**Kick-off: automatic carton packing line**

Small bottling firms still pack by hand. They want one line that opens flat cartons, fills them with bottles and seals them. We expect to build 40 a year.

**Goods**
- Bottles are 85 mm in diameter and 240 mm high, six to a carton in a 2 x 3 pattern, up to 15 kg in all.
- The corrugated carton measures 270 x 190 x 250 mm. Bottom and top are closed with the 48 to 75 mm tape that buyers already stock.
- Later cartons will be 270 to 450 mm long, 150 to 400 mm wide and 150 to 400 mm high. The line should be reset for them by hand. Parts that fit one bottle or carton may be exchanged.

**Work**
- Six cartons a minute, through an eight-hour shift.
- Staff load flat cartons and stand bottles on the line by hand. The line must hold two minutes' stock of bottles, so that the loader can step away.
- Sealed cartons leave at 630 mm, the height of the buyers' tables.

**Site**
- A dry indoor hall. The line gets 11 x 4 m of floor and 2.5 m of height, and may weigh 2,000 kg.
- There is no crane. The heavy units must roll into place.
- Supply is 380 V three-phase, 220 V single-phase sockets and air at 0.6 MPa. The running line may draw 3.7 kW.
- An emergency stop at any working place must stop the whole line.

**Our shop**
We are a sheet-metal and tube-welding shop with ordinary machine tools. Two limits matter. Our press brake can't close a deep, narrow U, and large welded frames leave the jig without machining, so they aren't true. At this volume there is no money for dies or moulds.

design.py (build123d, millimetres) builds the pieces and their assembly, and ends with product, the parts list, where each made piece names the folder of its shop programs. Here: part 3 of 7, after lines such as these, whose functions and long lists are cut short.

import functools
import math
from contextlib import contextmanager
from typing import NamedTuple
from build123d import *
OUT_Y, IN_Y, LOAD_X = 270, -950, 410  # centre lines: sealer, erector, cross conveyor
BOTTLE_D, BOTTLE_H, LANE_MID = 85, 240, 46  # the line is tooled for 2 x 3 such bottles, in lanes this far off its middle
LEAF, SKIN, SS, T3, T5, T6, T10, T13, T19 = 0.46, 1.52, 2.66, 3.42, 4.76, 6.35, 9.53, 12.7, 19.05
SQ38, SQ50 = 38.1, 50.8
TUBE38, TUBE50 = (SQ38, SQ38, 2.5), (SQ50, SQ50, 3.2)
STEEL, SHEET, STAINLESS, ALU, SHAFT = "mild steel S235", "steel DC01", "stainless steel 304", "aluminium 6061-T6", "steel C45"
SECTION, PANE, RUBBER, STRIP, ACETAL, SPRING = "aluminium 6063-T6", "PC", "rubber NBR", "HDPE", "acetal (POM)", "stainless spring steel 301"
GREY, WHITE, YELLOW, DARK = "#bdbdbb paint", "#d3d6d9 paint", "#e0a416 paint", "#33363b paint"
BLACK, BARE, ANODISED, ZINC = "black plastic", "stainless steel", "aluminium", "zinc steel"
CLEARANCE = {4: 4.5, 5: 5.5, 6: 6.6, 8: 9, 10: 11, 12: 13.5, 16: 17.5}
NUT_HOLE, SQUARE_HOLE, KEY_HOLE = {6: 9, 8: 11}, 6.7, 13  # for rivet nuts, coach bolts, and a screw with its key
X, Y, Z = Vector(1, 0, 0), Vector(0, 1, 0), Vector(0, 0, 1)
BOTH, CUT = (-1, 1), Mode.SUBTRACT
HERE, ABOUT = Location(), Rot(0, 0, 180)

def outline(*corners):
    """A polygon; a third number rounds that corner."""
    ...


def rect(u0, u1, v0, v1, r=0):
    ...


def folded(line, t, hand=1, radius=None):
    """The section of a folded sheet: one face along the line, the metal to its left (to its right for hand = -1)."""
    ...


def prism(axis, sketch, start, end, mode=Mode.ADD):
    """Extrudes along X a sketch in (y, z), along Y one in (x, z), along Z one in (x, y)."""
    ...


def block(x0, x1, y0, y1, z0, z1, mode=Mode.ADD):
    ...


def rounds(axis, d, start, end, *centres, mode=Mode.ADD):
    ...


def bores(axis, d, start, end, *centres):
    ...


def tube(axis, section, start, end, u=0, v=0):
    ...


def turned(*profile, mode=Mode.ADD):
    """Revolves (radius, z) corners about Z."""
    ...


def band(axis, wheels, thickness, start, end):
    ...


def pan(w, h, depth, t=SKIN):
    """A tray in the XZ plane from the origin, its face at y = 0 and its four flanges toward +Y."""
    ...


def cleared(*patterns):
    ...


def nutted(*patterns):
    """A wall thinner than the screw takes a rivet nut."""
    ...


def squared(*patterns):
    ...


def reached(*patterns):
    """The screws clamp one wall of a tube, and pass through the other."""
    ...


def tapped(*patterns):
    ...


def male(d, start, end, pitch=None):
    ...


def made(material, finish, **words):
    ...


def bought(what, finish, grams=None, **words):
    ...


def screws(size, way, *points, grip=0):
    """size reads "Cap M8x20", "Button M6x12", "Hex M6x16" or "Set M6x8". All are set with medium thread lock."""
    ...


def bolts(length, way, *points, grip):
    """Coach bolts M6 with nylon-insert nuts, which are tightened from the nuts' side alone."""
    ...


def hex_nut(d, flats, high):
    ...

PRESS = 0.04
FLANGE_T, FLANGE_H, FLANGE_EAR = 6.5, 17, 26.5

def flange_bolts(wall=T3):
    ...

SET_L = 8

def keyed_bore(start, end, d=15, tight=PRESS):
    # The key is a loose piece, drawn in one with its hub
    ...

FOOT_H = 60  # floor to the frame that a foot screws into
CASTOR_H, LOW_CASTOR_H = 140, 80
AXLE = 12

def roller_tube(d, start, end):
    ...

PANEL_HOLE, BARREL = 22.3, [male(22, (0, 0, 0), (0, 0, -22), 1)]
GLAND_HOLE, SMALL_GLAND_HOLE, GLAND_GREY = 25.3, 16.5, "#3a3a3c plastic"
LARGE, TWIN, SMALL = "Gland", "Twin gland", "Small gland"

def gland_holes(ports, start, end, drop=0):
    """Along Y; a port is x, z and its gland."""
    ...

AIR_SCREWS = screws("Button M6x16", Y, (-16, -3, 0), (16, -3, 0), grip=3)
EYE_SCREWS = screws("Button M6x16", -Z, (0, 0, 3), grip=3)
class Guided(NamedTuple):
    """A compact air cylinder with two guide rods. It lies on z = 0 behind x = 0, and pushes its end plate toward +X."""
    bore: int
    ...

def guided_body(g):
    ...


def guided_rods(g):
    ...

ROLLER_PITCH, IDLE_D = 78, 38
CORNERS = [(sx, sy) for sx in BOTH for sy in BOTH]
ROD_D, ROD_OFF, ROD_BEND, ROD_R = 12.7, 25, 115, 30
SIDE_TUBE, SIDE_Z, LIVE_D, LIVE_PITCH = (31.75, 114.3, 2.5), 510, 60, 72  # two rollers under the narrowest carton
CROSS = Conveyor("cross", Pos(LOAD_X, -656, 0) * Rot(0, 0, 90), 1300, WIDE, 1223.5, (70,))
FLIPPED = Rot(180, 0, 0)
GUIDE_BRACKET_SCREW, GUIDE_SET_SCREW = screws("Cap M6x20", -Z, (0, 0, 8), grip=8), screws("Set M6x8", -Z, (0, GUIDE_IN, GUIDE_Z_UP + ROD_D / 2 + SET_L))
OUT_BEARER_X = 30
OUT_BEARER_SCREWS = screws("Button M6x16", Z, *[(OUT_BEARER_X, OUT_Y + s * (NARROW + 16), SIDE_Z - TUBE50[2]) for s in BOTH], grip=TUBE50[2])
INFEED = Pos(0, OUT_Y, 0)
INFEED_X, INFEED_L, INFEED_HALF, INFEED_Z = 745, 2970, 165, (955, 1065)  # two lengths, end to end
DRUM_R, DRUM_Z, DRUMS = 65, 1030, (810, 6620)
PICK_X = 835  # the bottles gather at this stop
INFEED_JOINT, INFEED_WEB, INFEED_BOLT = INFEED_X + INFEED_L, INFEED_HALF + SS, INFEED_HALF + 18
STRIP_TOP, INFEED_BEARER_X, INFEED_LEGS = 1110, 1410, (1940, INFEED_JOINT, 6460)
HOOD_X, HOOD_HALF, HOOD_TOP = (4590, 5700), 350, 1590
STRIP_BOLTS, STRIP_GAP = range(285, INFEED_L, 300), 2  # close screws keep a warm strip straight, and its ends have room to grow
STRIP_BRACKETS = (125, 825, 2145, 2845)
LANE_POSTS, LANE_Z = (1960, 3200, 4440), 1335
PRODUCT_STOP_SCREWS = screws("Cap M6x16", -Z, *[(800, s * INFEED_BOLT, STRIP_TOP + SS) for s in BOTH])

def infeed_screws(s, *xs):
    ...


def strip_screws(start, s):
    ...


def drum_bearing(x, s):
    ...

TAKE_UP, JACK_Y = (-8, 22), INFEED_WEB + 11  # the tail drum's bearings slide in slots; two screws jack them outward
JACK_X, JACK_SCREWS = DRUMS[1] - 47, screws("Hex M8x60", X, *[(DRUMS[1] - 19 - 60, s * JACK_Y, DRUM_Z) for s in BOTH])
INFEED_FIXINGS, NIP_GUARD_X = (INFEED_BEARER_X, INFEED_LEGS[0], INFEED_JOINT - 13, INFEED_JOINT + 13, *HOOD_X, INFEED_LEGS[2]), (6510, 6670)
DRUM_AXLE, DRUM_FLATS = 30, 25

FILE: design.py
# Two rollers between the sides, at thirds of the span, carry the belt's return strand clear of the cross bars
RETURN_X, RETURN_Z, INFEED_BELT_T = [round(DRUMS[0] + k * (DRUMS[1] - DRUMS[0]) / 3) for k in (1, 2)], 976, 3

# The lane divider under the hood. Bottles come in single file; a gate lets six go at a time, and a swinging chute leads them into
# one lane or the other. It swings while the gate is shut and the eye at its mouth is clear
LANE_W, LANE_TOP, BRIDGE_UNDER = BOTTLE_D + 2, STRIP_TOP + 50, 1360
LANE_CYLINDER = Guided(16, 75, 64, 30, 10, 12, (-55,))
CHUTE_X, CHUTE_L, CHUTE_ARM, CHUTE_HALF, CHUTE_TOP = 5600, 790, 645, 44, BRIDGE_UNDER - 0.6
CHUTE_SWING = math.degrees(math.asin(LANE_CYLINDER.stroke / 2 / CHUTE_ARM))  # to each side
FORK_REACH, SHORT_GUIDE_L = 30, 1080
CHUTE_CYLINDER = Pos(CHUTE_X - CHUTE_ARM, LANE_CYLINDER.stroke / 2 + FORK_REACH + LANE_CYLINDER.face, BRIDGE_UNDER + T3) * Rot(0, 0, -90)
GATE_X = 5760
GATE_CYLINDER = Pos(GATE_X, INFEED_BOLT + LANE_CYLINDER.rows[0], STRIP_TOP) * Rot(0, 0, -90)
DIVIDER_EYES = [Pos(x, INFEED_BOLT, STRIP_TOP) for x in (4770, 5670)]  # at the chute's mouth, and counting after the gate
DIVIDER_VALVES = [Pos(x, INFEED_WEB, 1020) * ABOUT for x in (5050, 5650)]
TAIL_STOP, TAIL_PORT = (6400, 1005), (6320, 1005, SMALL)  # an emergency stop at the loading end
PIVOT_OFF = 24
RAIL_BRIDGES, CHUTE_BRIDGES = (1490, 2300, 3100, 3910, 4630), (CHUTE_X - PIVOT_OFF, CHUTE_X - CHUTE_ARM)
GROUP_X = PICK_X + 2.5 * BOTTLE_D  # an eye on each side sees the third bottle of its lane
GROUP_EYES = {s: Pos(GROUP_X - 22, s * 125, STRIP_TOP + SS) for s in BOTH}


def return_screw(start, s):
    return screws("Button M8x16", Y * -s, (RETURN_X[start > INFEED_X], s * INFEED_WEB, RETURN_Z))


def drum_plate_bolts(s):
    return bolts(20, Y * s, *[(DRUMS[0] + x, s * INFEED_HALF, DRUM_Z + z) for x in (-38, 38) for z in (-24, -44)], grip=SS + T10)


def infeed_side(start, s):
    """The drums' slots are open, so that they come out."""
    web, tip, (head, tail) = s * INFEED_HALF, s * (INFEED_HALF + 32), DRUMS
    prism(X, folded([(tip, INFEED_Z[0]), (web, INFEED_Z[0]), (web, INFEED_Z[1]), (tip, INFEED_Z[1])], SS, -s), start, start + INFEED_L)
    if start == INFEED_X:
        prism(Y, rect(head - 100, head + DRUM_AXLE / 2 + 1, DRUM_Z - DRUM_FLATS / 2 - 0.5, DRUM_Z + DRUM_FLATS / 2 + 0.5, 4), -200, 200, CUT)
        squared(drum_plate_bolts(s))
    else:
        prism(Y, rect(tail + TAKE_UP[0] - 8.5, tail + 100, DRUM_Z - 8.5, DRUM_Z + 8.5, 8), -200, 200, CUT)
        for u, _, v in flange_bolts(SS).at(drum_bearing(tail, s)).points:
            prism(Y, rect(u + TAKE_UP[0] - SQUARE_HOLE / 2, u + TAKE_UP[1] + SQUARE_HOLE / 2, v - SQUARE_HOLE / 2, v + SQUARE_HOLE / 2), -200, 200, CUT)
    bores(Z, 8.5, INFEED_Z[1] - SS, INFEED_Z[1], *[p[:2] for p in strip_screws(start, s).points])  # wide, so that the strip can grow
    cleared(infeed_screws(s, *[x for x in (*INFEED_FIXINGS, *NIP_GUARD_X) if start < x < start + INFEED_L]), return_screw(start, s))


@made(STEEL, WHITE)
def make_infeed_near_head():
    with BuildPart() as side:
        infeed_side(INFEED_X, -1)
    return side.part


@made(STEEL, WHITE)
def make_infeed_far_head():
    with BuildPart() as side:
        infeed_side(INFEED_X, 1)
    return side.part


@made(STEEL, WHITE)
def make_infeed_near_tail():
    with BuildPart() as side:
        infeed_side(INFEED_JOINT, -1)
    return side.part


@made(STEEL, WHITE)
def make_infeed_far_tail():
    with BuildPart() as side:
        infeed_side(INFEED_JOINT, 1)
        nutted(*[AIR_SCREWS.at(p) for p in DIVIDER_VALVES])
        bores(Y, PANEL_HOLE, INFEED_HALF, INFEED_WEB, TAIL_STOP)
        gland_holes([TAIL_PORT], INFEED_HALF, INFEED_WEB)
    return side.part


@made(STEEL, WHITE)
def make_jack_lug():
    with BuildPart() as lug:
        block(JACK_X, JACK_X + T10, INFEED_WEB - JACK_Y, JACK_Y - INFEED_WEB, DRUM_Z - 11, DRUM_Z + 11)
        bores(X, 8, JACK_X, JACK_X + T10, (0, DRUM_Z))
    return lug.part


@bought("ISO4032 M8", ZINC)
def make_jack_nut():
    with BuildPart() as nut:
        hex_nut(8, 13, 6.8)
    return nut.part


BED_L = INFEED_JOINT - DRUMS[0] - DRUM_R - 10


@made(SHEET, WHITE)
def make_infeed_bed():
    # The belt slides on this bed
    top = DRUM_Z + DRUM_R - 0.5
    with BuildPart() as bed:
        prism(X, folded([(INFEED_HALF, 1040), (INFEED_HALF, top), (-INFEED_HALF, top), (-INFEED_HALF, 1040)], SS), 0, BED_L)
    return bed.part


def lane_screws(s):
    return screws("Cap M6x16", -Z, *[(x, s * INFEED_BOLT, STRIP_TOP + SS) for x in (940, 1260)])


BRIDGE_SCREWS = screws("Cap M6x16", -Z, *[(0, s * INFEED_BOLT, STRIP_TOP + T3) for s in BOTH])
ANVIL_SCREWS = screws("Cap M5x20", -Z, *[(x, -y, STRIP_TOP + T3) for x, y, _ in LANE_CYLINDER.fixing.at(GATE_CYLINDER).points])


@made(STRIP, "#33608c plastic")
def make_edge_strip():
    """Drawn as the head's far one. One jig holes it for all four places."""
    tail = Pos(-INFEED_L, 0, 0)
    with BuildPart() as strip:
        block(INFEED_X + STRIP_GAP, INFEED_JOINT - STRIP_GAP, INFEED_BOLT - 13, INFEED_BOLT + 13, INFEED_Z[1], STRIP_TOP)
        tapped(strip_screws(INFEED_X, 1), PRODUCT_STOP_SCREWS, lane_screws(1), LANE_CYLINDER.fixing.at(tail * GATE_CYLINDER),
               *[GUIDE_BRACKET_SCREW.at(Pos(INFEED_X + x, INFEED_BOLT, STRIP_TOP)) for x in STRIP_BRACKETS],
               *[BRIDGE_SCREWS.at(Pos(x - INFEED_L * (x > INFEED_JOINT), 0, 0)) for x in (*RAIL_BRIDGES, *CHUTE_BRIDGES)],
               *[EYE_SCREWS.at(tail * p) for p in DIVIDER_EYES])
    return strip.part


GUIDE_START, CENTRE_RAIL_H = 1300, 38.1


@made(STAINLESS, BARE)
def make_infeed_guide():
    with BuildPart() as rod:
        rounds(X, ROD_D, 0, INFEED_JOINT - 2 - GUIDE_START)
    return rod.part


@made(STAINLESS, BARE)
def make_short_infeed_guide():
    with BuildPart() as rod:
        rounds(X, ROD_D, 0, SHORT_GUIDE_L)
    return rod.part


@made(STAINLESS, BARE)
def make_centre_rail():
    """Keeps the two lanes apart from the chute to the product stop"""
    with BuildPart() as rail:
        block(PICK_X, INFEED_JOINT + SHORT_GUIDE_L, -T5 / 2, T5 / 2, LANE_TOP - CENTRE_RAIL_H, LANE_TOP)
    return rail.part


@made(STAINLESS, BARE)
def make_rail_hanger():
    with BuildPart() as hanger:
        block(-18, 18, -T5 / 2, T5 / 2, LANE_TOP, BRIDGE_UNDER)
    return hanger.part


@made(STAINLESS, BARE)
def make_lane_bridge():
    """Stands on the edge strips, over the bottles. Carries the centre rail, the chute's pivot, or the chute's mouth and cylinder."""
    swing, top = LANE_CYLINDER.stroke / 2 + 9, BRIDGE_UNDER + T3
    with BuildPart() as bridge:
        prism(X, folded([(-196, STRIP_TOP), (-160, STRIP_TOP), (-160, BRIDGE_UNDER), (160, BRIDGE_UNDER), (160, STRIP_TOP), (196, STRIP_TOP)], T3), -24, 40)
        bores(Z, 14.2, BRIDGE_UNDER, top, (PIVOT_OFF, 0))
        prism(Z, rect(-7.5, 8.5, -swing, swing, 7), BRIDGE_UNDER, top, CUT)
        bores(Z, 5, BRIDGE_UNDER, top, *[(x - CHUTE_BRIDGES[1], y) for x, y, _ in LANE_CYLINDER.fixing.at(CHUTE_CYLINDER).points])
        cleared(BRIDGE_SCREWS)
    return bridge.part


@made(STAINLESS, BARE)
def make_chute_side():
    """Drawn from the chute's pivot."""
    with BuildPart() as side:
        prism(Y, outline((-CHUTE_L, 1120, 6), (0, 1120, 6), (0, 1200), (36, 1240), (36, CHUTE_TOP), (-CHUTE_ARM - 36, CHUTE_TOP), (-CHUTE_L, 1200)), CHUTE_HALF, CHUTE_HALF + T3)
        prism(Y, rect(70 - CHUTE_ARM, -90, 1195, CHUTE_TOP - 35, 20), CHUTE_HALF, CHUTE_HALF + T3, CUT)
    return side.part


@made(STAINLESS, BARE)
def make_chute_tie():
    with BuildPart() as tie:
        block(-30, 30, -CHUTE_HALF, CHUTE_HALF, CHUTE_TOP - T10, CHUTE_TOP)
        bores(Z, 8, CHUTE_TOP - T10, CHUTE_TOP)
    return tie.part


@made(ACETAL, BLACK)
def make_chute_bush():
    """The chute hangs on it by a shoulder screw; its collar rides on a bridge."""
    seat = BRIDGE_UNDER + T3 - CHUTE_TOP
    with BuildPart() as bush:
        turned((5.05, 0), (7, 0), (7, seat), (15, seat), (15, seat + 6), (8, seat + 6), (8, 25), (5.05, 25))
    return bush.part


FORK_SCREWS = LANE_CYLINDER.plate_screws("Cap M5x14", SS)


@made(STAINLESS, BARE)
def make_chute_fork():
    """Drawn on its cylinder."""
    x = LANE_CYLINDER.face
    with BuildPart() as fork:
        prism(Y, folded([(x, 32), (x, 8), (x + FORK_REACH + 18, 8)], SS), -24, 24)
        prism(Z, rect(x + FORK_REACH - 8.1, x + FORK_REACH + 8.1, -11, 11, 7), 8, 8 + SS, CUT)
        cleared(FORK_SCREWS)
    return fork.part


@bought(LANE_CYLINDER.name, ANODISED, 450)
def make_lane_cylinder():
    with BuildPart() as body:
        guided_body(LANE_CYLINDER)
    return body.part


@bought(LANE_CYLINDER.name, "chrome", 280, threads=LANE_CYLINDER.threads)
def make_lane_rods():
    with BuildPart() as rods:
        guided_rods(LANE_CYLINDER)
    return rods.part


PAD_T = 5


@made(RUBBER, "black rubber")
def make_gate_pad():
    """Pinches a bottle against the anvil, 6.5 before the end of its stroke."""
    with BuildPart() as pad:
        prism(X, rect(-30, 30, 3, LANE_CYLINDER.h - 3, 3), LANE_CYLINDER.face, LANE_CYLINDER.face + PAD_T)
    return pad.part


@made(STAINLESS, BARE)
def make_gate_anvil():
    with BuildPart() as anvil:
        prism(X, folded([(-196, STRIP_TOP), (-LANE_W / 2, STRIP_TOP), (-LANE_W / 2, LANE_TOP)], T3), GATE_X - 32, GATE_X + 32)
        cleared(ANVIL_SCREWS)
    return anvil.part


@made(STAINLESS, BARE)
def make_product_stop():
    with BuildPart() as angle:
        prism(Y, folded([(785, STRIP_TOP), (PICK_X, STRIP_TOP), (PICK_X, LANE_TOP)], SS), -196, 196)
        cleared(PRODUCT_STOP_SCREWS)
    return angle.part


def lane_guide(s):
    """Keeps a row under its grippers; its mouth is flared."""
    y = s * (LANE_W + T5 / 2)
    prism(X, folded([(s * 196, STRIP_TOP), (y, STRIP_TOP), (y, LANE_TOP)], SS, -s), 900, 1300)
    prism(Z, folded([(PICK_X + 5, y), (1340, y), (1420, y + s * 22)], SS, s), STRIP_TOP + 16, LANE_TOP)
    bores(Y, 14, y - SS, y + SS, (GROUP_X, STRIP_TOP + 32))
    cleared(lane_screws(s))
    nutted(EYE_SCREWS.at(GROUP_EYES[s]))


@made(STAINLESS, BARE)
def make_near_lane_guide():
    with BuildPart() as plate:
        lane_guide(-1)
    return plate.part


@made(STAINLESS, BARE)
def make_far_lane_guide():
    with BuildPart() as plate:
        lane_guide(1)
    return plate.part


DRUM_MOTOR = "drum motor 130 x 320, lagged, 380 V 370 W, 39:1, 0.25 m/s, 1300 N of belt pull"


@bought(DRUM_MOTOR, "black rubber", 6000)
def make_head_drum():
    # Motor and gears lie inside the drum. A belt full of bottles that slip on it takes 1050 N
    with BuildPart() as shell:
        rounds(Z, 2 * DRUM_R, -160, 160)
        bores(Z, DRUM_AXLE + 0.1, -160, 160)
        bores(Z, 2 * DRUM_R - 14, -140, 140)
    return shell.part


@bought(DRUM_MOTOR, "steel", 9000)
def make_drum_stator():
    end = INFEED_WEB + T10 + 4
    with BuildPart() as axle:
        rounds(Z, DRUM_AXLE, -end, end)
        rounds(Z, 105, -139.9, 139.9)
        for s, t in CORNERS:
            block(-DRUM_AXLE, DRUM_AXLE, s * DRUM_FLATS / 2, s * DRUM_AXLE, t * (INFEED_HALF - 0.3), t * end, CUT)
    return axle.part


@made(STEEL, WHITE)
def make_drum_plate():
    """Holds the drum motor's axle by its flats."""
    x, w, h = DRUMS[0], DRUM_AXLE / 2 + 0.1, DRUM_FLATS / 2 + 0.1
    with BuildPart() as plate:
        prism(Y, rect(x - 52, x + 52, DRUM_Z - 56, DRUM_Z + 27, 6), 0, T10)
        prism(Y, rect(x - w, x + w, DRUM_Z - h, DRUM_Z + h, 5), 0, T10, CUT)
        bores(Y, CLEARANCE[6], 0, T10, *[(p[0], p[2]) for p in drum_plate_bolts(1).points])
    return plate.part


@bought("conveyor drum 130 x 320", ZINC, 3800)
def make_tail_drum():
    end = INFEED_WEB + FLANGE_H
    with BuildPart() as drum:
        turned((0, -end), (7.5, -end), (7.5, -160), (DRUM_R, -160), (DRUM_R, 160), (7.5, 160), (7.5, end), (0, end))
    return drum.part


RETURN_ROLLER = "belt return roller 38 mm with sealed bearings, 330 long, axle tapped M8"
RETURN_AXLE_ENDS = [screws("Button M8x16", Z * -s, (0, 0, s * INFEED_WEB)) for s in BOTH]
RETURN_PLAY = 0.25  # at each end, so that it goes in between the coated sides; its screws draw them up to it


@bought(RETURN_ROLLER, ZINC, 410)
def make_return_roller():
    with BuildPart() as roller:
        roller_tube(IDLE_D, 3 - INFEED_HALF, INFEED_HALF - 3)
    return roller.part


@bought(RETURN_ROLLER, ZINC, 280, threads=[t for end in RETURN_AXLE_ENDS for t in end.threads(SS + RETURN_PLAY)])
def make_return_roller_axle():
    end, collar = INFEED_HALF - RETURN_PLAY, INFEED_HALF - 2.8
    with BuildPart() as axle:
        turned((0, -end), (9, -end), (9, -collar), (AXLE / 2, -collar), (AXLE / 2, collar), (9, collar), (9, end), (0, end))
        tapped(*RETURN_AXLE_ENDS)
    return axle.part


@bought("PVC conveyor belt 316 wide, spliced in place", "#2c4f80 rubber", 11000)
def make_infeed_belt():
    wheels = [(x, DRUM_Z, DRUM_R) for x in DRUMS] + [(x, RETURN_Z, -IDLE_D / 2 - INFEED_BELT_T) for x in RETURN_X]
    with BuildPart() as belt:
        band(Y, sorted(wheels), INFEED_BELT_T, -158, 158)
    return belt.part


@made(STEEL, WHITE)
def make_nip_guard():
    """Shuts the tail drum in from below and from the end"""
    end = DRUMS[1] + DRUM_R + TAKE_UP[1] + 7
    with BuildPart() as guard:
        prism(Y, folded([(NIP_GUARD_X[0] - 20, INFEED_Z[0]), (end, INFEED_Z[0]), (end, DRUM_Z + DRUM_R - 5)], SS, -1), -197, 197)
        nutted(*[infeed_screws(s, *NIP_GUARD_X) for s in BOTH])
    return guard.part


INFEED_LEG_Y, INFEED_BAR_Z = 172, INFEED_Z[0] - SQ50 / 2


@made(STEEL, GREY)
def make_infeed_leg():
    with BuildPart() as leg:
        tube(Z, TUBE50, FOOT_H + T10, INFEED_Z[0] - SQ50)
    return leg.part


@made(STEEL, GREY)
def make_infeed_bar():
    with BuildPart() as bar:
        tube(Y, TUBE50, -INFEED_LEG_Y - SQ50 / 2, INFEED_LEG_Y + SQ50 / 2)
        bores(Z, NUT_HOLE[6], 10, SQ50, *[(x, s * INFEED_BOLT) for x in (-13, 0, 13) for s in BOTH])
    return bar.part


@made(STEEL, GREY)
def make_infeed_brace():
    with BuildPart() as bar:
        tube(Y, TUBE38, SQ50 / 2 - INFEED_LEG_Y, INFEED_LEG_Y - SQ50 / 2)
    return bar.part


@made(STEEL, WHITE)
def make_hood_leg():
    with BuildPart() as leg:
        tube(Z, TUBE50, FOOT_H + T10, HOOD_TOP - SKIN)
    return leg.part


@made(STEEL, WHITE)
def make_hood_bar():
    with BuildPart() as bar:
        tube(Y, TUBE50, SQ50 / 2 - HOOD_HALF, HOOD_HALF - SQ50 / 2)
        bores(Z, NUT_HOLE[6], 10, SQ50, *[(0, s * INFEED_BOLT) for s in BOTH])
    return bar.part


HOOD_RIM = SQ50 / 2 + 4


@made(SHEET, GREY)
def make_hood():
    with BuildPart() as lid:
        pan(HOOD_X[1] - HOOD_X[0] + 2 * HOOD_RIM, 2 * (HOOD_HALF + HOOD_RIM), 85)
    return lid.part


LANE_Y, LANE_BAR = -INFEED_HALF - 32, (25.4, 31.75, 2.5)
LANE_EYES = [Pos(x, LANE_Y + LANE_BAR[0] / 2, LANE_Z - LANE_BAR[1] / 2) * FLIPPED for x in (1560, 1660, 1760)]
LANE_BAR_SCREWS = screws("Button M6x16", Y, *[(x, LANE_Y - T5, LANE_Z) for x in LANE_POSTS], grip=T5)


@made(STEEL, WHITE)
def make_lane_post():
    with BuildPart() as post:
        prism(Y, rect(-18, 18, INFEED_Z[0], LANE_Z + 20, 3), LANE_Y - T5, LANE_Y)
        bores(Y, CLEARANCE[6], LANE_Y - T5, LANE_Y, (0, LANE_Z))
    return post.part


@made(STEEL, DARK)
def make_lane_bar():
    """Carries the eyes that watch the queue."""
    with BuildPart() as bar:
        tube(X, LANE_BAR, 1460, 4480, LANE_Y + LANE_BAR[0] / 2, LANE_Z)
        nutted(LANE_BAR_SCREWS, *[EYE_SCREWS.at(p) for p in LANE_EYES])
    return bar.part


# ---------------------------------------------------------------- packer, drawn from its near left corner
PACKER_W, PACKER_D, PACKER_H, SILL_Z = 1440, 1100, 2200, LOW_CASTOR_H + T10
TW, TD, WALL = 120.65, 60.325, 2.8  # the frame's tube
INNER_POST, TOP_Z, MID_Z, LOW_Z = 730, PACKER_H - SKIN - TW, 1095, 540
SPAN, BAY, REAR_BAY = PACKER_W - 2 * TW, INNER_POST - TD, PACKER_D - INNER_POST - 2 * TD
SILL_TOP, DOOR_Z, PORT_Z = SILL_Z + TW, MID_Z + TW, (INFEED_Z[0] - SQ50, 1400)
PANEL_D, PARTITION_Y, PARTITION_SEAM = 20, 930, 1150
CASTOR_X, FOOT_X = 45, 165

# Lift and traverse run on size 20 profile rails, which stand on a wall at y = 0 and look toward -Y
RAIL_H, BLOCK_H, BLOCK_L, TRAVEL = 17.5, 30, 77, 600
LIFT_RAILS_X, LIFT_RAIL_Z, LIFT_RAIL_L = (92, PACKER_W - 92), 1010, 1000
RAIL_W, RAIL_PITCH, SEAT_T, CROSS_SEAT_T = 20, 60, 16, 11.5  # each rail lies in a milled seat, this far off the back of its bed
BEAM_Z, BEAM_TUBE, BEAM_ENDS, LIFT_BLOCKS = 1800, (50.8, 177.8, 3), (66, 1190), 128
LIFT_RAIL_Y = INNER_POST - SEAT_T
SHOE_Y = LIFT_RAIL_Y - BLOCK_H
BEAM_BACK = SHOE_Y - T10
BEAM_FRONT, BEAM_BOTTOM = BEAM_BACK - BEAM_TUBE[0], BEAM_Z - BEAM_TUBE[1] / 2
CROSS_BLOCKS, CROSS_RAILS, CROSS_RAIL_X, CROSS_RAIL_L = 55, 61, 312, 796
CROSS_RAIL_Y = BEAM_FRONT - CROSS_SEAT_T
CARRIAGE_Y = CROSS_RAIL_Y - BLOCK_H
PULLEYS_X, TIMING_R, TIMING_T = (200, 1240), 31, 2.5
BALL_X, BALL_Y, SPINE_Y = PACKER_W / 2, INNER_POST + TD - 52, INNER_POST + TD
NUT_Z, FIXED_Z, FLOAT_Z, LIFT_MOTOR_Z = BEAM_BOTTOM - T10, 1015, 1835, 930
LYING = Rot(0, 90, 0)  # turns an upright rail to lie along +X


def rail_screws(length):
    gaps = (length - 30) // RAIL_PITCH
    return screws("Cap M5x20", Y, *[(0, -9, (length - RAIL_PITCH * gaps) / 2 + RAIL_PITCH * k) for k in range(gaps + 1)])


BLOCK_TOP_SCREWS = screws("Cap M5x14", Y, *[(x * 16, -BLOCK_H - T10, z * 18) for x in BOTH for z in BOTH])
LIFT_RAIL_PLACES = [Pos(x, LIFT_RAIL_Y, LIFT_RAIL_Z) for x in LIFT_RAILS_X]
LIFT_BLOCK_PLACES = [Pos(x, LIFT_RAIL_Y, BEAM_Z + s * LIFT_BLOCKS) for x in LIFT_RAILS_X for s in BOTH]
CROSS_RAIL_PLACES = [Pos(CROSS_RAIL_X, CROSS_RAIL_Y, BEAM_Z + s * CROSS_RAILS) * LYING for s in BOTH]

CROSS_BLOCK_PLACES = [Pos(LOAD_X + x * CROSS_BLOCKS, CROSS_RAIL_Y, BEAM_Z + z * CROSS_RAILS) * LYING for z in BOTH for x in BOTH]
BED_STATIONS = [(s * 19, z) for s in BOTH for z in range(38, LIFT_RAIL_L, 300)]
LIFT_BED_SCREWS = screws("Cap M6x16", Y, *[(x, SEAT_T - 6, z) for x, z in BED_STATIONS], grip=6)
LIFT_BED_JACKS = screws("Set M6x8", Y, *[(x, SEAT_T - SET_L, z + 24) for x, z in BED_STATIONS])
CROSS_BED_SCREWS = screws("Button M6x30", Y, *[(x, CROSS_RAIL_Y, BEAM_Z + s * 78) for x in range(330, 1100, 190) for s in BOTH], grip=CROSS_SEAT_T)
# Energy chains, fixed end first: the lift's hangs in a loop behind the beam, the traverse's rolls on the beam's top
LIFT_CHAIN_X, CROSS_CHAIN_X, CROSS_CHAIN_Y = 900, (700, LOAD_X - 12), (BEAM_FRONT + BEAM_BACK) / 2
CROSS_CHAIN_Z = (BEAM_Z + BEAM_TUBE[1] / 2, BEAM_Z + BEAM_TUBE[1] / 2 + 140)
LIFT_CHAIN = Pos(LIFT_CHAIN_X, PARTITION_Y, 1590), Pos(LIFT_CHAIN_X, BEAM_BACK, BEAM_Z) * ABOUT
CROSS_CHAIN = [Location(Plane((x, CROSS_CHAIN_Y, z), x_dir=Y * -s, z_dir=-X)) for x, z, s in zip(CROSS_CHAIN_X, CROSS_CHAIN_Z, BOTH)]
MULLION_SCREWS = [screws("Button M6x16", Z * s, (0, 43, z - s * T5), grip=T5) for s, z in zip(BOTH, (DOOR_Z, TOP_Z))]
SUPPORT_SCREWS = screws("Cap M6x20", Y, *[(BALL_X + s * 44, SPINE_Y - 10, z) for s in BOTH for z in (LIFT_MOTOR_Z + 40, FIXED_Z + 28)], grip=10)
FLOAT_W, FLOAT_T, FLOAT_Y = 88, 20, BALL_Y + 34  # support unit BF20: 88 x 60 x 20, its axis 34 over its foot, four holes at 70 x 22 in its face
FLOAT_SCREWS = screws("Button M6x30", Z, *[(BALL_X + x * 35, BALL_Y + y * 11, FLOAT_Z) for x in BOTH for y in BOTH])
ARM_PLATE_SCREWS = screws("Button M6x16", X, *[(-T5, TD / 2, z) for z in (1268, 1412)], grip=T5)
DOOR_GAP, DOOR_LIFT, DOOR_AXIS = 4, 2.5, (15, 10)
DOOR_W, DOOR_H = (SPAN - 2 * DOOR_GAP - 3) / 2, TOP_Z - DOOR_Z - 2 * DOOR_LIFT
PACKER_AIR = [Pos(x, 0, TW / 2) for x in (760, 900, 1040, 400)]  # on the low inner rail: air unit and three valves
ROOF_SCREWS = screws("Button M6x16", -Z, *[(PACKER_W / 2 + x, y, PACKER_H) for x in (-500, 0, 500) for y in (TD / 2, PACKER_D - TD / 2)], grip=SKIN)
DOOR_SWITCH_X = SPAN / 2 - 60
DOOR_SWITCH_SCREW = screws("Cap M6x20", Z, (0, 40, -10), grip=10)


def packer_post():
    tube(Z, (TW, TD, WALL), SILL_Z, PACKER_H - SKIN, TW / 2, TD / 2)


@made(STEEL, GREY)
def make_packer_post():
    """All are drilled alike, for the screen's arm; the other three stand with these holes inward."""
    with BuildPart() as post:
        packer_post()
        nutted(ARM_PLATE_SCREWS)
    return post.part


@made(STEEL, GREY)
def make_lift_post():
    """Drilled right through, so that it serves on the right when it is turned round."""
    with BuildPart() as post:
        packer_post()
        bores(Y, NUT_HOLE[6], 0, TD, *[(LIFT_RAILS_X[0] + x, LIFT_RAIL_Z + z) for x, z in BED_STATIONS])
    return post.part


def packer_rail():
    tube(X, (TD, TW, WALL), 0, SPAN, TD / 2, TW / 2)


@made(STEEL, GREY)
def make_valve_rail():
    with BuildPart() as rail:
        packer_rail()
        nutted(*[AIR_SCREWS.at(p) for p in PACKER_AIR])
    return rail.part


@made(STEEL, GREY)
def make_packer_sill():
    with BuildPart() as rail:
        packer_rail()
        bores(Z, 18, 0, 10, (FOOT_X - TW, TD / 2), (SPAN + TW - FOOT_X, TD / 2))
    return rail.part


@made(STEEL, GREY)
def make_door_lintel():
    """Turned over, it is the doors' sill."""
    with BuildPart() as rail:
        packer_rail()
        bores(Z, NUT_HOLE[6], 0, 10, (DOOR_AXIS[0], DOOR_AXIS[1]), (SPAN - DOOR_AXIS[0], DOOR_AXIS[1]))
        nutted(DOOR_SWITCH_SCREW.at(Pos(DOOR_SWITCH_X, 0, 0)), DOOR_SWITCH_SCREW.at(Pos(SPAN - DOOR_SWITCH_X, 0, 0)), ROOF_SCREWS.at(Pos(-TW, 0, -TOP_Z)),
               MULLION_SCREWS[1].at(Pos(SPAN / 2, 0, -TOP_Z)))
    return rail.part


@made(STEEL, GREY)
def make_bay_rail():
    with BuildPart() as rail:
        tube(Y, (TD, TW, WALL), 0, BAY, TD / 2, TW / 2)
    return rail.part


@made(STEEL, GREY)
def make_rear_bay_rail():
    with BuildPart() as rail:
        tube(Y, (TD, TW, WALL), 0, REAR_BAY, TD / 2, TW / 2)
    return rail.part


@made(STEEL, GREY)
def make_bay_transom():
    with BuildPart() as rail:
        tube(Y, (TD, TD, WALL), 0, BAY, TD / 2, TD / 2)
    return rail.part


@made(STEEL, GREY)
def make_outfeed_bearer():
    with BuildPart() as bar:
        tube(Y, TUBE50, TD, INNER_POST, OUT_BEARER_X, SIDE_Z - SQ50 / 2)
        reached(OUT_BEARER_SCREWS)
    return bar.part


@made(STEEL, GREY)
def make_infeed_bearer():
    with BuildPart() as bar:
        tube(Y, (TD, SQ50, WALL), TD, INNER_POST, PACKER_W - TD / 2, INFEED_BAR_Z)
        nutted(*[infeed_screws(s, INFEED_BEARER_X).at(INFEED) for s in BOTH])
    return bar.part


@made(STEEL, GREY)
def make_lift_spine():
    # Carries the ball screw's supports and the servo
    with BuildPart() as spine:
        tube(Z, (TW, TD, WALL), LOW_Z, PACKER_H - 10, BALL_X, SPINE_Y + TD / 2)
        nutted(SUPPORT_SCREWS, EYE_SCREWS.at(LIFT_HOME))
    return spine.part


@made(STEEL, GREY)
def make_support_shelf():
    # The floating support hangs under it, on the servo's axis
    z = FLOAT_Z + FLOAT_T
    with BuildPart() as shelf:
        prism(Z, outline((BALL_X - 50, SPINE_Y), (BALL_X - 50, BALL_Y - 26, 5), (BALL_X + 50, BALL_Y - 26, 5), (BALL_X + 50, SPINE_Y)), z, z + T10)
        bores(Z, 30, z, z + T10, (BALL_X, BALL_Y))
        bores(Z, 6, z, z + T10, *[p[:2] for p in FLOAT_SCREWS.points])
    return shelf.part


LIFT_HOME = Pos(BALL_X + 45, SPINE_Y, BEAM_Z - 100) * Rot(90, 0, 90)


@made(STEEL, GREY)
def make_packer_foot_plate():
    with BuildPart() as plate:
        prism(Z, rect(0, 205, 0, TD, 4), LOW_CASTOR_H, SILL_Z)
        bores(Z, 16, LOW_CASTOR_H, SILL_Z, (CASTOR_X, TD / 2), (FOOT_X, TD / 2))
    return plate.part


@made(SHEET, GREY)
def make_roof():
    with BuildPart() as roof:
        prism(Z, rect(2, PACKER_W - 2, 2, PACKER_D - 2, 3), PACKER_H - SKIN, PACKER_H)
        cleared(ROOF_SCREWS)
    return roof.part


FLOOR_WELLS = [(LOAD_X + s * (CROSS.outer + SQ38 / 2), CROSS.place.position.Y + CROSS.stand) for s in BOTH]


@made(STEEL, "#8e8c90 paint")
def make_packer_floor():
    """The cross conveyor's stand reaches the ground through its wells."""
    with BuildPart() as floor:
        block(TD / 2, PACKER_W - TD / 2, TD + 5, PACKER_D - TD - 5, SILL_Z - T3, SILL_Z)
        block(210, PACKER_W - 210, TD / 2, PACKER_D - TD / 2, SILL_Z - T3, SILL_Z)
        for x, y in FLOOR_WELLS:
            prism(Z, rect(x - 46, x + 46, y - 88, y + 88, 8), 0, SILL_Z, CUT)
    return floor.part


DRIVES_X = (1240, 1140, 1040, 940, 840, 740)
SIGNALS = [*[(x, 1250) for x in range(540, 350, -45)], *[(x - 22.5, 1190) for x in range(540, 400, -45)]]
PORTS = {"lift power": (1250, 775, SMALL), "lift encoder": (1215, 733, SMALL), "traverse power": (1125, 1120, SMALL), "traverse encoder": (1165, 1080, SMALL),
         "infeed": (1040, 810, SMALL), "feed": (940, 370, SMALL), "cross": (840, 320, SMALL), "outfeed": (740, 400, SMALL), "screen": (200, 1030, LARGE),
         "doors": (860, 2066, SMALL), "air": (990, 270, SMALL), **{f"signal {x}": (x, z, TWIN) for x, z in SIGNALS}}


def partition_half(edge, rail):
    """From its flange at the seam to its edge, and from one side panel to the other; its corners are notched for the bay's rails."""
    way, x = math.copysign(1, edge - rail), PANEL_D + 1
    half = [(SS, PARTITION_SEAM - way), (SS, rail - 3 * way, 4), (x, rail - 3 * way), (x, rail), (TD, rail), (TD, edge)]
    prism(X, folded([(PARTITION_Y + PANEL_D, PARTITION_SEAM), (PARTITION_Y, PARTITION_SEAM), (PARTITION_Y, edge + way)], SKIN, -way), 0, PACKER_W)
    prism(Y, outline(*half, *[(PACKER_W - u, *more) for u, *more in half[::-1]]), 0, PACKER_D, Mode.INTERSECT)
    gland_holes([port for port in PORTS.values() if (port[1] - PARTITION_SEAM) * way > 0], PARTITION_Y, PARTITION_Y + SKIN)


@made(SHEET, GREY)
def make_lower_partition():
    """With the upper one, it shuts off the electrics in the rear bay"""
    with BuildPart() as wall:
        partition_half(SILL_Z + 2, SILL_TOP)
    return wall.part


@made(SHEET, GREY)
def make_upper_partition():
    with BuildPart() as wall:
        partition_half(PACKER_H - 4, TOP_Z)
        nutted(AIR_SCREWS.at(LIFT_CHAIN[0]))
    return wall.part


LOWER_PANEL_X, INLETS = 790, {"Three phase inlet": (1230, 270), "Air inlet": PORTS["air"][:2]}
HATCH = (80, SPAN - 80, 130, 810)  # the opening in the lower rear panel
HATCH_SCREWS = screws("Button M6x16", Y, *[(x, -SKIN, z) for x in (HATCH[0] - 15, SPAN / 2, HATCH[1] + 15) for z in (HATCH[2] - 15, HATCH[3] + 15)],
                      *[(x, -SKIN, (HATCH[2] + HATCH[3]) / 2) for x in (HATCH[0] - 15, HATCH[1] + 15)], grip=SKIN)


@made(SHEET, GREY)
def make_lower_front_panel():
    with BuildPart() as panel:
        pan(PACKER_W - TW - LOWER_PANEL_X, MID_Z - SILL_TOP, PANEL_D)
    return panel.part


@made(SHEET, GREY)
def make_lower_rear_panel():
    with BuildPart() as panel:
        pan(SPAN, MID_Z - SILL_TOP, PANEL_D)
        bores(Y, GLAND_HOLE, 0, SKIN, *[(PACKER_W - TW - x, z - SILL_TOP) for x, z in INLETS.values()])
        prism(Y, rect(*HATCH, 20), 0, SKIN, CUT)
        nutted(HATCH_SCREWS)
    return panel.part


@made(SHEET, GREY)
def make_service_hatch():
    """Gives the way to the inlets and the lower glands"""
    x0, x1, z0, z1 = HATCH
    with BuildPart() as hatch:
        prism(Y, rect(x0 - 30, x1 + 30, z0 - 30, z1 + 30, 10), -SKIN, 0)
        cleared(HATCH_SCREWS)
    return hatch.part


@made(SHEET, "#b4b6ae paint")
def make_rear_bay_panel():
    with BuildPart() as panel:
        pan(REAR_BAY, TOP_Z - SILL_TOP, PANEL_D, SS)
    return panel.part


@made(SHEET, GREY)
def make_upper_right_panel():
    with BuildPart() as panel:
        pan(BAY, TOP_Z - PORT_Z[1] - TD, PANEL_D)
    return panel.part


@made(SHEET, GREY)
def make_lower_right_panel():
    with BuildPart() as panel:
        pan(BAY, PORT_Z[0] - SILL_TOP, PANEL_D)
    return panel.part


# A window: the opening (x0, x1, z0, z1), and a rubber H-section whose two grooves take the sheet's edge and the pane
DOOR_WINDOW, SIDE_WINDOW = (68, 504, DOOR_H / 2 - 315, DOOR_H / 2 + 315), (82, 566, 84, 784)
WINDOW_R, RIM_T, RIM_WEB, RIM_LIP, PANE_T = 60, 3, 4, 6, 5
GLAZING = "glazing rubber, H-section with locking strip, for 1.5 mm sheet and a 5 mm pane, {} m"


def window_shape(window, grow):
    x0, x1, z0, z1 = window
    return rect(x0 - grow, x1 + grow, z0 - grow, z1 + grow, WINDOW_R + grow)


def window_rim(window):
    back = PANE_T + RIM_T
    for grow, start, end in ((RIM_LIP, -RIM_T, 0), (0, 0, SKIN), (RIM_LIP, SKIN, back)):
        prism(Y, window_shape(window, grow), start, end)
    prism(Y, window_shape(window, -RIM_WEB), 0, PANE_T, CUT)
    prism(Y, window_shape(window, -RIM_WEB - RIM_LIP), -RIM_T, back, CUT)


@made(SHEET, GREY)
def make_side_window_panel():
    with BuildPart() as panel:
        pan(BAY, TOP_Z - DOOR_Z, PANEL_D)
        prism(Y, window_shape(SIDE_WINDOW, 0), 0, SKIN, CUT)
    return panel.part


@bought(GLAZING.format(2.3), "#3c444c rubber", 350, material="rubber EPDM")
def make_side_window_rim():
    with BuildPart() as rim:
        window_rim(SIDE_WINDOW)
    return rim.part


@made(PANE, "clear")
def make_side_window():
    with BuildPart() as pane:
        prism(Y, window_shape(SIDE_WINDOW, -RIM_WEB), 0, PANE_T)
    return pane.part


DOOR_LOCK_X = DOOR_W - 44


def door_leaf():
    pan(DOOR_W, DOOR_H, PANEL_D)
    bores(Z, 8.2, 0, DOOR_H, (DOOR_AXIS[0] - DOOR_GAP, DOOR_AXIS[1]))
    bores(Y, PANEL_HOLE, 0, SKIN, (DOOR_LOCK_X, DOOR_H / 2))


@made(SHEET, GREY)
def make_packer_door():
    with BuildPart() as door:
        door_leaf()
        prism(Y, window_shape(DOOR_WINDOW, 0), 0, SKIN, CUT)
    return door.part


@made(SHEET, GREY)
def make_rear_door():
    # The rear doors are like the front ones
    with BuildPart() as door:
        door_leaf()
    return door.part


@bought(GLAZING.format(2.1), "#3c444c rubber", 320, material="rubber EPDM")
def make_door_window_rim():
    with BuildPart() as rim:
        window_rim(DOOR_WINDOW)
    return rim.part


@made(PANE, "clear")
def make_door_window():
    with BuildPart() as pane:
        prism(Y, window_shape(DOOR_WINDOW, -RIM_WEB), 0, PANE_T)
    return pane.part


FLUSH_LOCK, MULLION_Y = "flush door lock with key-locked quarter-turn handle", PANEL_D + 0.3
CAM_Z = -MULLION_Y - T5 - 0.3


@bought(FLUSH_LOCK, "#dcdce0 paint", 120, threads=BARREL)
def make_flush_lock():
    with BuildPart() as lock:
        prism(Z, rect(-25, 25, -55, 55, 5), 0, 7)
        rounds(Z, 22, -22, 0)
        bores(Z, 10.1, -22, 7)
    return lock.part


@bought(FLUSH_LOCK, BLACK, 40)
def make_flush_lock_handle():
    with BuildPart() as grip:
        prism(Z, rect(-10, 10, -38, 38, 4), 7.1, 16)
        rounds(Z, 10, CAM_Z, 7.1)
        block(-3, 3, -3, 3, CAM_Z - 3, CAM_Z)
        block(-1, 1, -4, 4, 10, 16, CUT)  # keyway
    return grip.part


@bought(FLUSH_LOCK, ZINC, 16)
def make_flush_lock_cam():
    with BuildPart() as cam:
        prism(Z, rect(-8, 36, -8, 8, 4), CAM_Z - 3, CAM_Z)
        block(-3, 3, -3, 3, CAM_Z - 3, CAM_Z, CUT)
    return cam.part


@made(STEEL, GREY)
def make_door_mullion():
    """Both doors shut against it, and their cams turn behind it"""
    with BuildPart() as mullion:
        prism(X, folded([(56, TOP_Z), (MULLION_Y, TOP_Z), (MULLION_Y, DOOR_Z), (56, DOOR_Z)], T5), -25, 25)
        cleared(*MULLION_SCREWS)
    return mullion.part


PIVOT_L = DOOR_LIFT + SKIN + 0.3


@bought("shoulder screw 8 x 4.3, M6", "blackened steel", 8, threads=[male(6, (0, 0, 0), (0, 0, -11))])
def make_door_pivot():
    with BuildPart() as screw:
        turned((0, -11), (3, -11), (3, 0), (3.98, 0), (3.98, PIVOT_L), (6.5, PIVOT_L), (6.5, PIVOT_L + 5), (0, PIVOT_L + 5))
        with BuildSketch(Plane.XY.offset(PIVOT_L + 5)):
            RegularPolygon(2, 6, major_radius=False)
        extrude(amount=-3, mode=CUT)
    return screw.part


@bought("nylon spacer 8 x 16 x 2.5", "white plastic", 1)
def make_door_spacer():
    with BuildPart() as spacer:
        rounds(Z, 16, 0, DOOR_LIFT)
        bores(Z, 8.2, 0, DOOR_LIFT)
    return spacer.part


@bought("guard door safety switch 24 V, two channels, with holding magnet", "#b02028 plastic", 90)
def make_door_switch():
    with BuildPart() as switch:
        block(-22, 22, PANEL_D, 32, -24, 0)
        block(-22, 22, 32, 50, -10, 0)
        cleared(DOOR_SWITCH_SCREW)
    return switch.part


# The touchscreen's box leans back on two arms
SCREEN_BOX, SCREEN_W, SCREEN_H, SCREEN_D = Pos(-420, -48, 1185) * Rot(-18, 0, 0), 290, 360, 70
SCREEN_CONTROLS = [("Isolator", 70, 88), ("Green button", 148, 130), ("Green button", 148, 55), ("Red button", 228, 130), ("Stop button", 232, 52)]
SCREEN_AT, SCREEN_BACK_SCREWS = (145, 252), [screws("Button M6x16", Z * -s, *[(x, 54, SCREEN_H * (s > 0)) for x in (50, SCREEN_W - 50)], grip=SKIN) for s in BOTH]
ARM_TUBE = (25.4, 25.4, 2)
SCREEN_CUTOUT, SCREEN_GLAND = (96, 62), (190, 24)
SCREEN_SCREWS = screws("Cap M4x6", Z, *[(sx * (SCREEN_CUTOUT[0] + 7), sy * 50, -SKIN) for sx, sy in CORNERS])
SCREEN = Pos(SCREEN_AT[0], 0, SCREEN_AT[1]) * Rot(90, 0, 0)
SCREEN_EARTH = Location(Plane((SKIN, 35, 165), x_dir=-Z, z_dir=X))


@made(SHEET, WHITE)
def make_screen_box():
    (u, v), (w, h) = SCREEN_AT, SCREEN_CUTOUT
    with BuildPart() as box:
        pan(SCREEN_W, SCREEN_H, SCREEN_D)
        prism(Y, rect(u - w, u + w, v - h, v + h, 1), 0, SKIN, CUT)
        bores(Y, PANEL_HOLE, 0, SKIN, *[c[1:] for c in SCREEN_CONTROLS])
        bores(Z, GLAND_HOLE, 0, SKIN, SCREEN_GLAND)
        cleared(*SCREEN_BACK_SCREWS, SCREEN_SCREWS.at(SCREEN))
    return box.part


@made(STEEL, WHITE)
def make_screen_box_back():
    low, high = SKIN, SCREEN_H - SKIN
    with BuildPart() as back:
        prism(X, folded([(44, low), (SCREEN_D, low), (SCREEN_D, high), (44, high)], SS), 3.5, SCREEN_W - 3.5)
        nutted(*SCREEN_BACK_SCREWS)
    return back.part


@bought("touchscreen 7 inch, 24 V 8 W", "#565a62 plastic", 650, threads=SCREEN_SCREWS.threads(SKIN))
def make_touchscreen():
    w, h = SCREEN_CUTOUT
    with BuildPart() as screen:
        prism(Z, rect(-w - 12, w + 12, -h - 12, h + 12, 6), 0, 10)
        block(-80, 80, -50, 50, 9, 10, CUT)
        prism(Z, rect(0.1 - w, w - 0.1, 0.1 - h, h - 0.1, 2), -30, 0)
        tapped(SCREEN_SCREWS)
    return screen.part


@made(STEEL, ZINC)
def make_screen_arm():
    with BuildPart() as arm:
        tube(X, ARM_TUBE, SCREEN_BOX.position.X + SCREEN_W, -T5)
    return arm.part


@made(STEEL, ZINC)
def make_screen_arm_plate():
    with BuildPart() as plate:
        prism(X, rect(6, TD - 6, 1255, 1425, 6), -T5, 0)
        cleared(ARM_PLATE_SCREWS)
    return plate.part


def profile_rail(length):
    prism(Z, outline((-10, 0), (10, 0), (10, -5), (7.5, -8), (7.5, -11), (10, -13.5), (10, -RAIL_H), (-10, -RAIL_H), (-10, -13.5), (-7.5, -11), (-7.5, -8), (-10, -5)), 0, length)
    holes = rail_screws(length)
    cleared(holes)
    bores(Y, 9.5, -RAIL_H, -9, *[(0, p[2]) for p in holes.points])


GUIDEWAY = "linear guide size 20, rail and block HGH20CA with wipers"


@bought(GUIDEWAY, "steel", 3050)
def make_lift_rail():
    with BuildPart() as rail:
        profile_rail(LIFT_RAIL_L)
    return rail.part


@bought(GUIDEWAY, "steel", 1760)
def make_traverse_rail():
    with BuildPart() as rail:
        profile_rail(CROSS_RAIL_L)
    return rail.part


@made(ALU, ANODISED)
def make_lift_rail_bed():
    """The welded post isn't true enough for a rail. The bed is set to a dial gauge, sideways in its wide holes and
    off the post on jack screws: the left one plumb, the right one from the moving beam"""
    with BuildPart() as bed:
        block(-57.15 / 2, 57.15 / 2, SEAT_T - T19, SEAT_T, 0, LIFT_RAIL_L)
        block(-RAIL_W / 2, RAIL_W / 2 + 0.5, SEAT_T - T19, 0, 0, LIFT_RAIL_L, CUT)
        bores(Y, 5, 0, SEAT_T, *[(0, p[2]) for p in rail_screws(LIFT_RAIL_L).points])
        bores(Y, 6, SEAT_T - T19, SEAT_T, *[(p[0], p[2]) for p in LIFT_BED_JACKS.points])
        bores(Y, 7.5, SEAT_T - T19, SEAT_T, *BED_STATIONS)
        bores(Y, 12.7, SEAT_T - T19, SEAT_T - LIFT_BED_SCREWS.grip, *BED_STATIONS)
    return bed.part


@bought(GUIDEWAY, "steel", 300, threads=BLOCK_TOP_SCREWS.threads(T10))
def make_rail_block():
    with BuildPart() as carriage:
        block(-22, 22, -BLOCK_H, -4.6, -BLOCK_L / 2, BLOCK_L / 2)
        prism(Z, outline((-10.05, 0), (10.05, 0), (10.05, -5.02), (7.55, -8.02), (7.55, -10.98), (10.05, -13.48), (10.05, -RAIL_H - 0.05), (-10.05, -RAIL_H - 0.05),
                         (-10.05, -13.48), (-7.55, -10.98), (-7.55, -8.02), (-10.05, -5.02)), -BLOCK_L, BLOCK_L, CUT)
        tapped(BLOCK_TOP_SCREWS)
    return carriage.part


BALL_SCREW, SUPPORTS = "ball screw 25 x 20, ends machined, with flanged nut DIN 69051-5", "ball screw support unit BK20 with paired angular-contact bearings and motor mount"
NUT_D, NUT_FLANGE_T, NUT_CIRCLE = 40, 10, 51  # nut DIN 69051-5 form B for a 25 mm screw
NUT_SCREWS = screws("Cap M6x20", Z, *[tuple(Vector(BALL_X, BALL_Y, NUT_Z - NUT_FLANGE_T) + X.rotate(Axis.Z, angle) * (s * NUT_CIRCLE / 2))
                                      for s in BOTH for angle in (-45, 0, 45)])
LIFT_MOTOR_SCREWS = screws("Cap M8x20", Z, *[(BALL_X + x * 40.5, BALL_Y + y * 40.5, LIFT_MOTOR_Z - 10) for x in BOTH for y in BOTH])
BALL_AXIS = Pos(BALL_X, BALL_Y, 0)


@bought(BALL_SCREW, "steel", 3100)
def make_ball_screw():
    with BuildPart() as screw:
        turned((0, FIXED_Z - 38), (8.5, FIXED_Z - 38), (8.5, FIXED_Z - 10), (10, FIXED_Z - 10), (10, FIXED_Z + 45), (12.5, FIXED_Z + 45), (12.5, FLOAT_Z), (10, FLOAT_Z),
               (10, FLOAT_Z + 19), (0, FLOAT_Z + 19))
        block(5.5, 9, -2.5, 2.5, FIXED_Z - 38, FIXED_Z - 12, CUT)
    return screw.part


@bought(BALL_SCREW, "steel", 510)
def make_ball_nut():
    with BuildPart() as nut:
        rounds(Z, 62, NUT_Z - NUT_FLANGE_T, NUT_Z, (BALL_X, BALL_Y))
        for s in BOTH:
            block(BALL_X - 40, BALL_X + 40, BALL_Y + s * 24, BALL_Y + s * 40, NUT_Z - NUT_FLANGE_T, NUT_Z, CUT)
        rounds(Z, NUT_D, NUT_Z, FLOAT_Z - 55, (BALL_X, BALL_Y))
        bores(Z, 25.1, NUT_Z - NUT_FLANGE_T, FLOAT_Z, (BALL_X, BALL_Y))
        cleared(NUT_SCREWS)
    return nut.part


@bought(SUPPORTS, "blackened steel", 2600, threads=LIFT_MOTOR_SCREWS.threads(10))
def make_fixed_support():
    with BuildPart() as support:
        block(BALL_X - 52, BALL_X + 52, SPINE_Y - 10, SPINE_Y, LIFT_MOTOR_Z, FIXED_Z + 45)
        block(BALL_X - 50, BALL_X + 50, BALL_Y - 50, SPINE_Y, LIFT_MOTOR_Z, LIFT_MOTOR_Z + 18)
        block(BALL_X - 32, BALL_X + 32, BALL_Y - 30, SPINE_Y, FIXED_Z, FIXED_Z + 45)
        bores(Z, 46, LIFT_MOTOR_Z, LIFT_MOTOR_Z + 18, (BALL_X, BALL_Y))
        bores(Z, 30.1, FIXED_Z, FIXED_Z + 45, (BALL_X, BALL_Y))
        cleared(SUPPORT_SCREWS)
        tapped(LIFT_MOTOR_SCREWS)
    return support.part


@bought(SUPPORTS, "steel", 180)
def make_fixed_support_ring():
    with BuildPart() as ring:
        turned((10, FIXED_Z - 9), (18, FIXED_Z - 9), (18, FIXED_Z - 0.1), (15, FIXED_Z - 0.1), (15, FIXED_Z + 45), (10, FIXED_Z + 45))
    return ring.part


@bought("ball screw support unit BF20 with ball bearing", "blackened steel", 750)
def make_floating_support():
    with BuildPart() as support:
        for half, high in ((FLOAT_W / 2, 50), (26, 60)):
            block(BALL_X - half, BALL_X + half, FLOAT_Y - high, FLOAT_Y, FLOAT_Z, FLOAT_Z + FLOAT_T)
        bores(Z, 30.1, FLOAT_Z, FLOAT_Z + FLOAT_T, (BALL_X, BALL_Y))
        cleared(FLOAT_SCREWS)
    return support.part


@bought("ball screw support unit BF20 with ball bearing", "steel", 40)
def make_floating_support_ring():
    with BuildPart() as ring:
        turned((10 - PRESS / 2, FLOAT_Z), (15, FLOAT_Z), (15, FLOAT_Z + 18), (10 - PRESS / 2, FLOAT_Z + 18))
    return ring.part


BUFFER_H = 24


@bought("urethane ring buffer 56 x 24", "#d8a030 rubber", 45)
def make_lift_buffer():
    with BuildPart() as ring:
        turned((16, 0), (28, 0), (26, BUFFER_H), (16, BUFFER_H))
    return ring.part


@bought("jaw coupling 40 mm, clamp hubs, keyed bores 19 and 17", ANODISED, 150)
def make_coupling():
    with BuildPart() as coupling:
        rounds(Z, 40, LIFT_MOTOR_Z + 14, FIXED_Z - 12)
        keyed_bore(LIFT_MOTOR_Z + 14, FIXED_Z - 40, 19, tight=0)
        keyed_bore(FIXED_Z - 38, FIXED_Z - 12, 17, tight=0)
    return coupling.part


def servo(size, length):
    """Its flange's face at z = 0, the body toward -Z, with encoder cap and two sockets."""
    h = size / 2
    prism(Z, rect(-h, h, -h, h, 6), -10, 0)
    prism(Z, outline((18 - h, -h), (h - 18, -h), (h - 18, 18 - h), (h, 18 - h), (h, h - 18), (h - 18, h - 18), (h - 18, h), (18 - h, h), (18 - h, h - 18), (-h, h - 18),
                     (-h, 18 - h), (18 - h, 18 - h)), 35 - length, -10)
    rounds(Z, size - 24, -length, 35 - length)
    rounds(X, 20, -h - 18, 0, (0, 60 - length), (0, 18 - length))


LIFT_SERVO = "AC servo motor 1.5 kW, 4.8 N m, 3000 rpm, 17-bit absolute encoder, spring-applied brake 8 N m"


@bought(LIFT_SERVO, DARK, 6300)
def make_lift_servo():
    with BuildPart() as motor:
        servo(100, 215)
        bores(Z, 19.1, -60, 0)
        cleared(LIFT_MOTOR_SCREWS.at(Pos(-BALL_X, -BALL_Y, -LIFT_MOTOR_Z)))
    return motor.part


@bought(LIFT_SERVO, "steel", 225)
def make_lift_servo_shaft():
    with BuildPart() as shaft:
        rounds(Z, 19, -59.9, 44)
        block(6.5, 10, -2.5, 2.5, 8, 44, CUT)
    return shaft.part


PULLEY_AXIS = Pos(PULLEYS_X[1], BEAM_BACK, BEAM_Z) * Rot(90, 0, 0)  # its Z points to the front
HOUSING_Y, SPIGOT, REDUCER_SHAFT = CROSS_RAIL_Y + 3, 60, 40  # size 80: spigot, shaft 20 x 40, four M6 on a 70 mm circle
REDUCER = PULLEY_AXIS * Pos(0, 0, BEAM_BACK - HOUSING_Y - T5)
REDUCER_SCREWS = screws("Button M6x16", -Z, *[(x * 35 / math.sqrt(2), y * 35 / math.sqrt(2), T5) for x in BOTH for y in BOTH])
SERVO_SCREWS = screws("Cap M6x20", Z, *[(x * 32, y * 32, -100) for x in BOTH for y in BOTH])  # 90 mm bolt circle
PLANETARY, CROSS_SERVO = "planetary reducer 10:1, size 80", "AC servo motor 750 W, 2.4 N m, 3000 rpm, 17-bit absolute encoder"
PULLEY_Z = BEAM_BACK - CROSS_RAIL_Y + 1


@bought(PLANETARY, ANODISED, 1700, threads=SERVO_SCREWS.threads(10) + REDUCER_SCREWS.threads(T5))
def make_reducer():
    with BuildPart() as case:
        rounds(Z, SPIGOT, 0, 3)
        rounds(Z, 80, -70, 0)
        prism(Z, rect(-40, 40, -40, 40, 6), -90, -70)
        bores(Z, 20.1, -50, 3)
        bores(Z, 30.1, -90, -50)
        tapped(SERVO_SCREWS, REDUCER_SCREWS)
    return case.part


@bought(PLANETARY, "steel", 120)
def make_reducer_input():
    with BuildPart() as hub:
        turned((9.5, -89), (15, -89), (15, -50.2), (9.5, -50.2))
    return hub.part


@bought(PLANETARY, "steel", 220)
def make_reducer_output():
    with BuildPart() as shaft:
        rounds(Z, 20, -49.9, REDUCER_SHAFT)
        block(7, 11, -2.5, 2.5, 6, REDUCER_SHAFT, CUT)
    return shaft.part


@bought(CROSS_SERVO, DARK, 2700)
def make_traverse_servo():
    with BuildPart() as motor:
        servo(80, 135)
        bores(Z, 19.1, -50, 0)
        cleared(SERVO_SCREWS.at(Pos(0, 0, 90)))
    return motor.part


@bought(CROSS_SERVO, "steel", 195)
def make_traverse_servo_shaft():
    with BuildPart() as shaft:
        rounds(Z, 19, -49.9, 39.5)
    return shaft.part


def timing_wheel():
    rounds(Z, 2 * TIMING_R, 1, 27)
    bores(Z, 5, 1, 27, *[(TIMING_R * math.cos(k * math.tau / 20), TIMING_R * math.sin(k * math.tau / 20)) for k in range(20)])
    for z in (0, 27):
        rounds(Z, 2 * TIMING_R + 7, z, z + 1)


@bought("timing pulley AT10, 20 teeth, keyed bore 20", ANODISED, 190)
def make_timing_pulley():
    with BuildPart() as pulley:
        timing_wheel()
        keyed_bore(0, 28, 20)
    return pulley.part
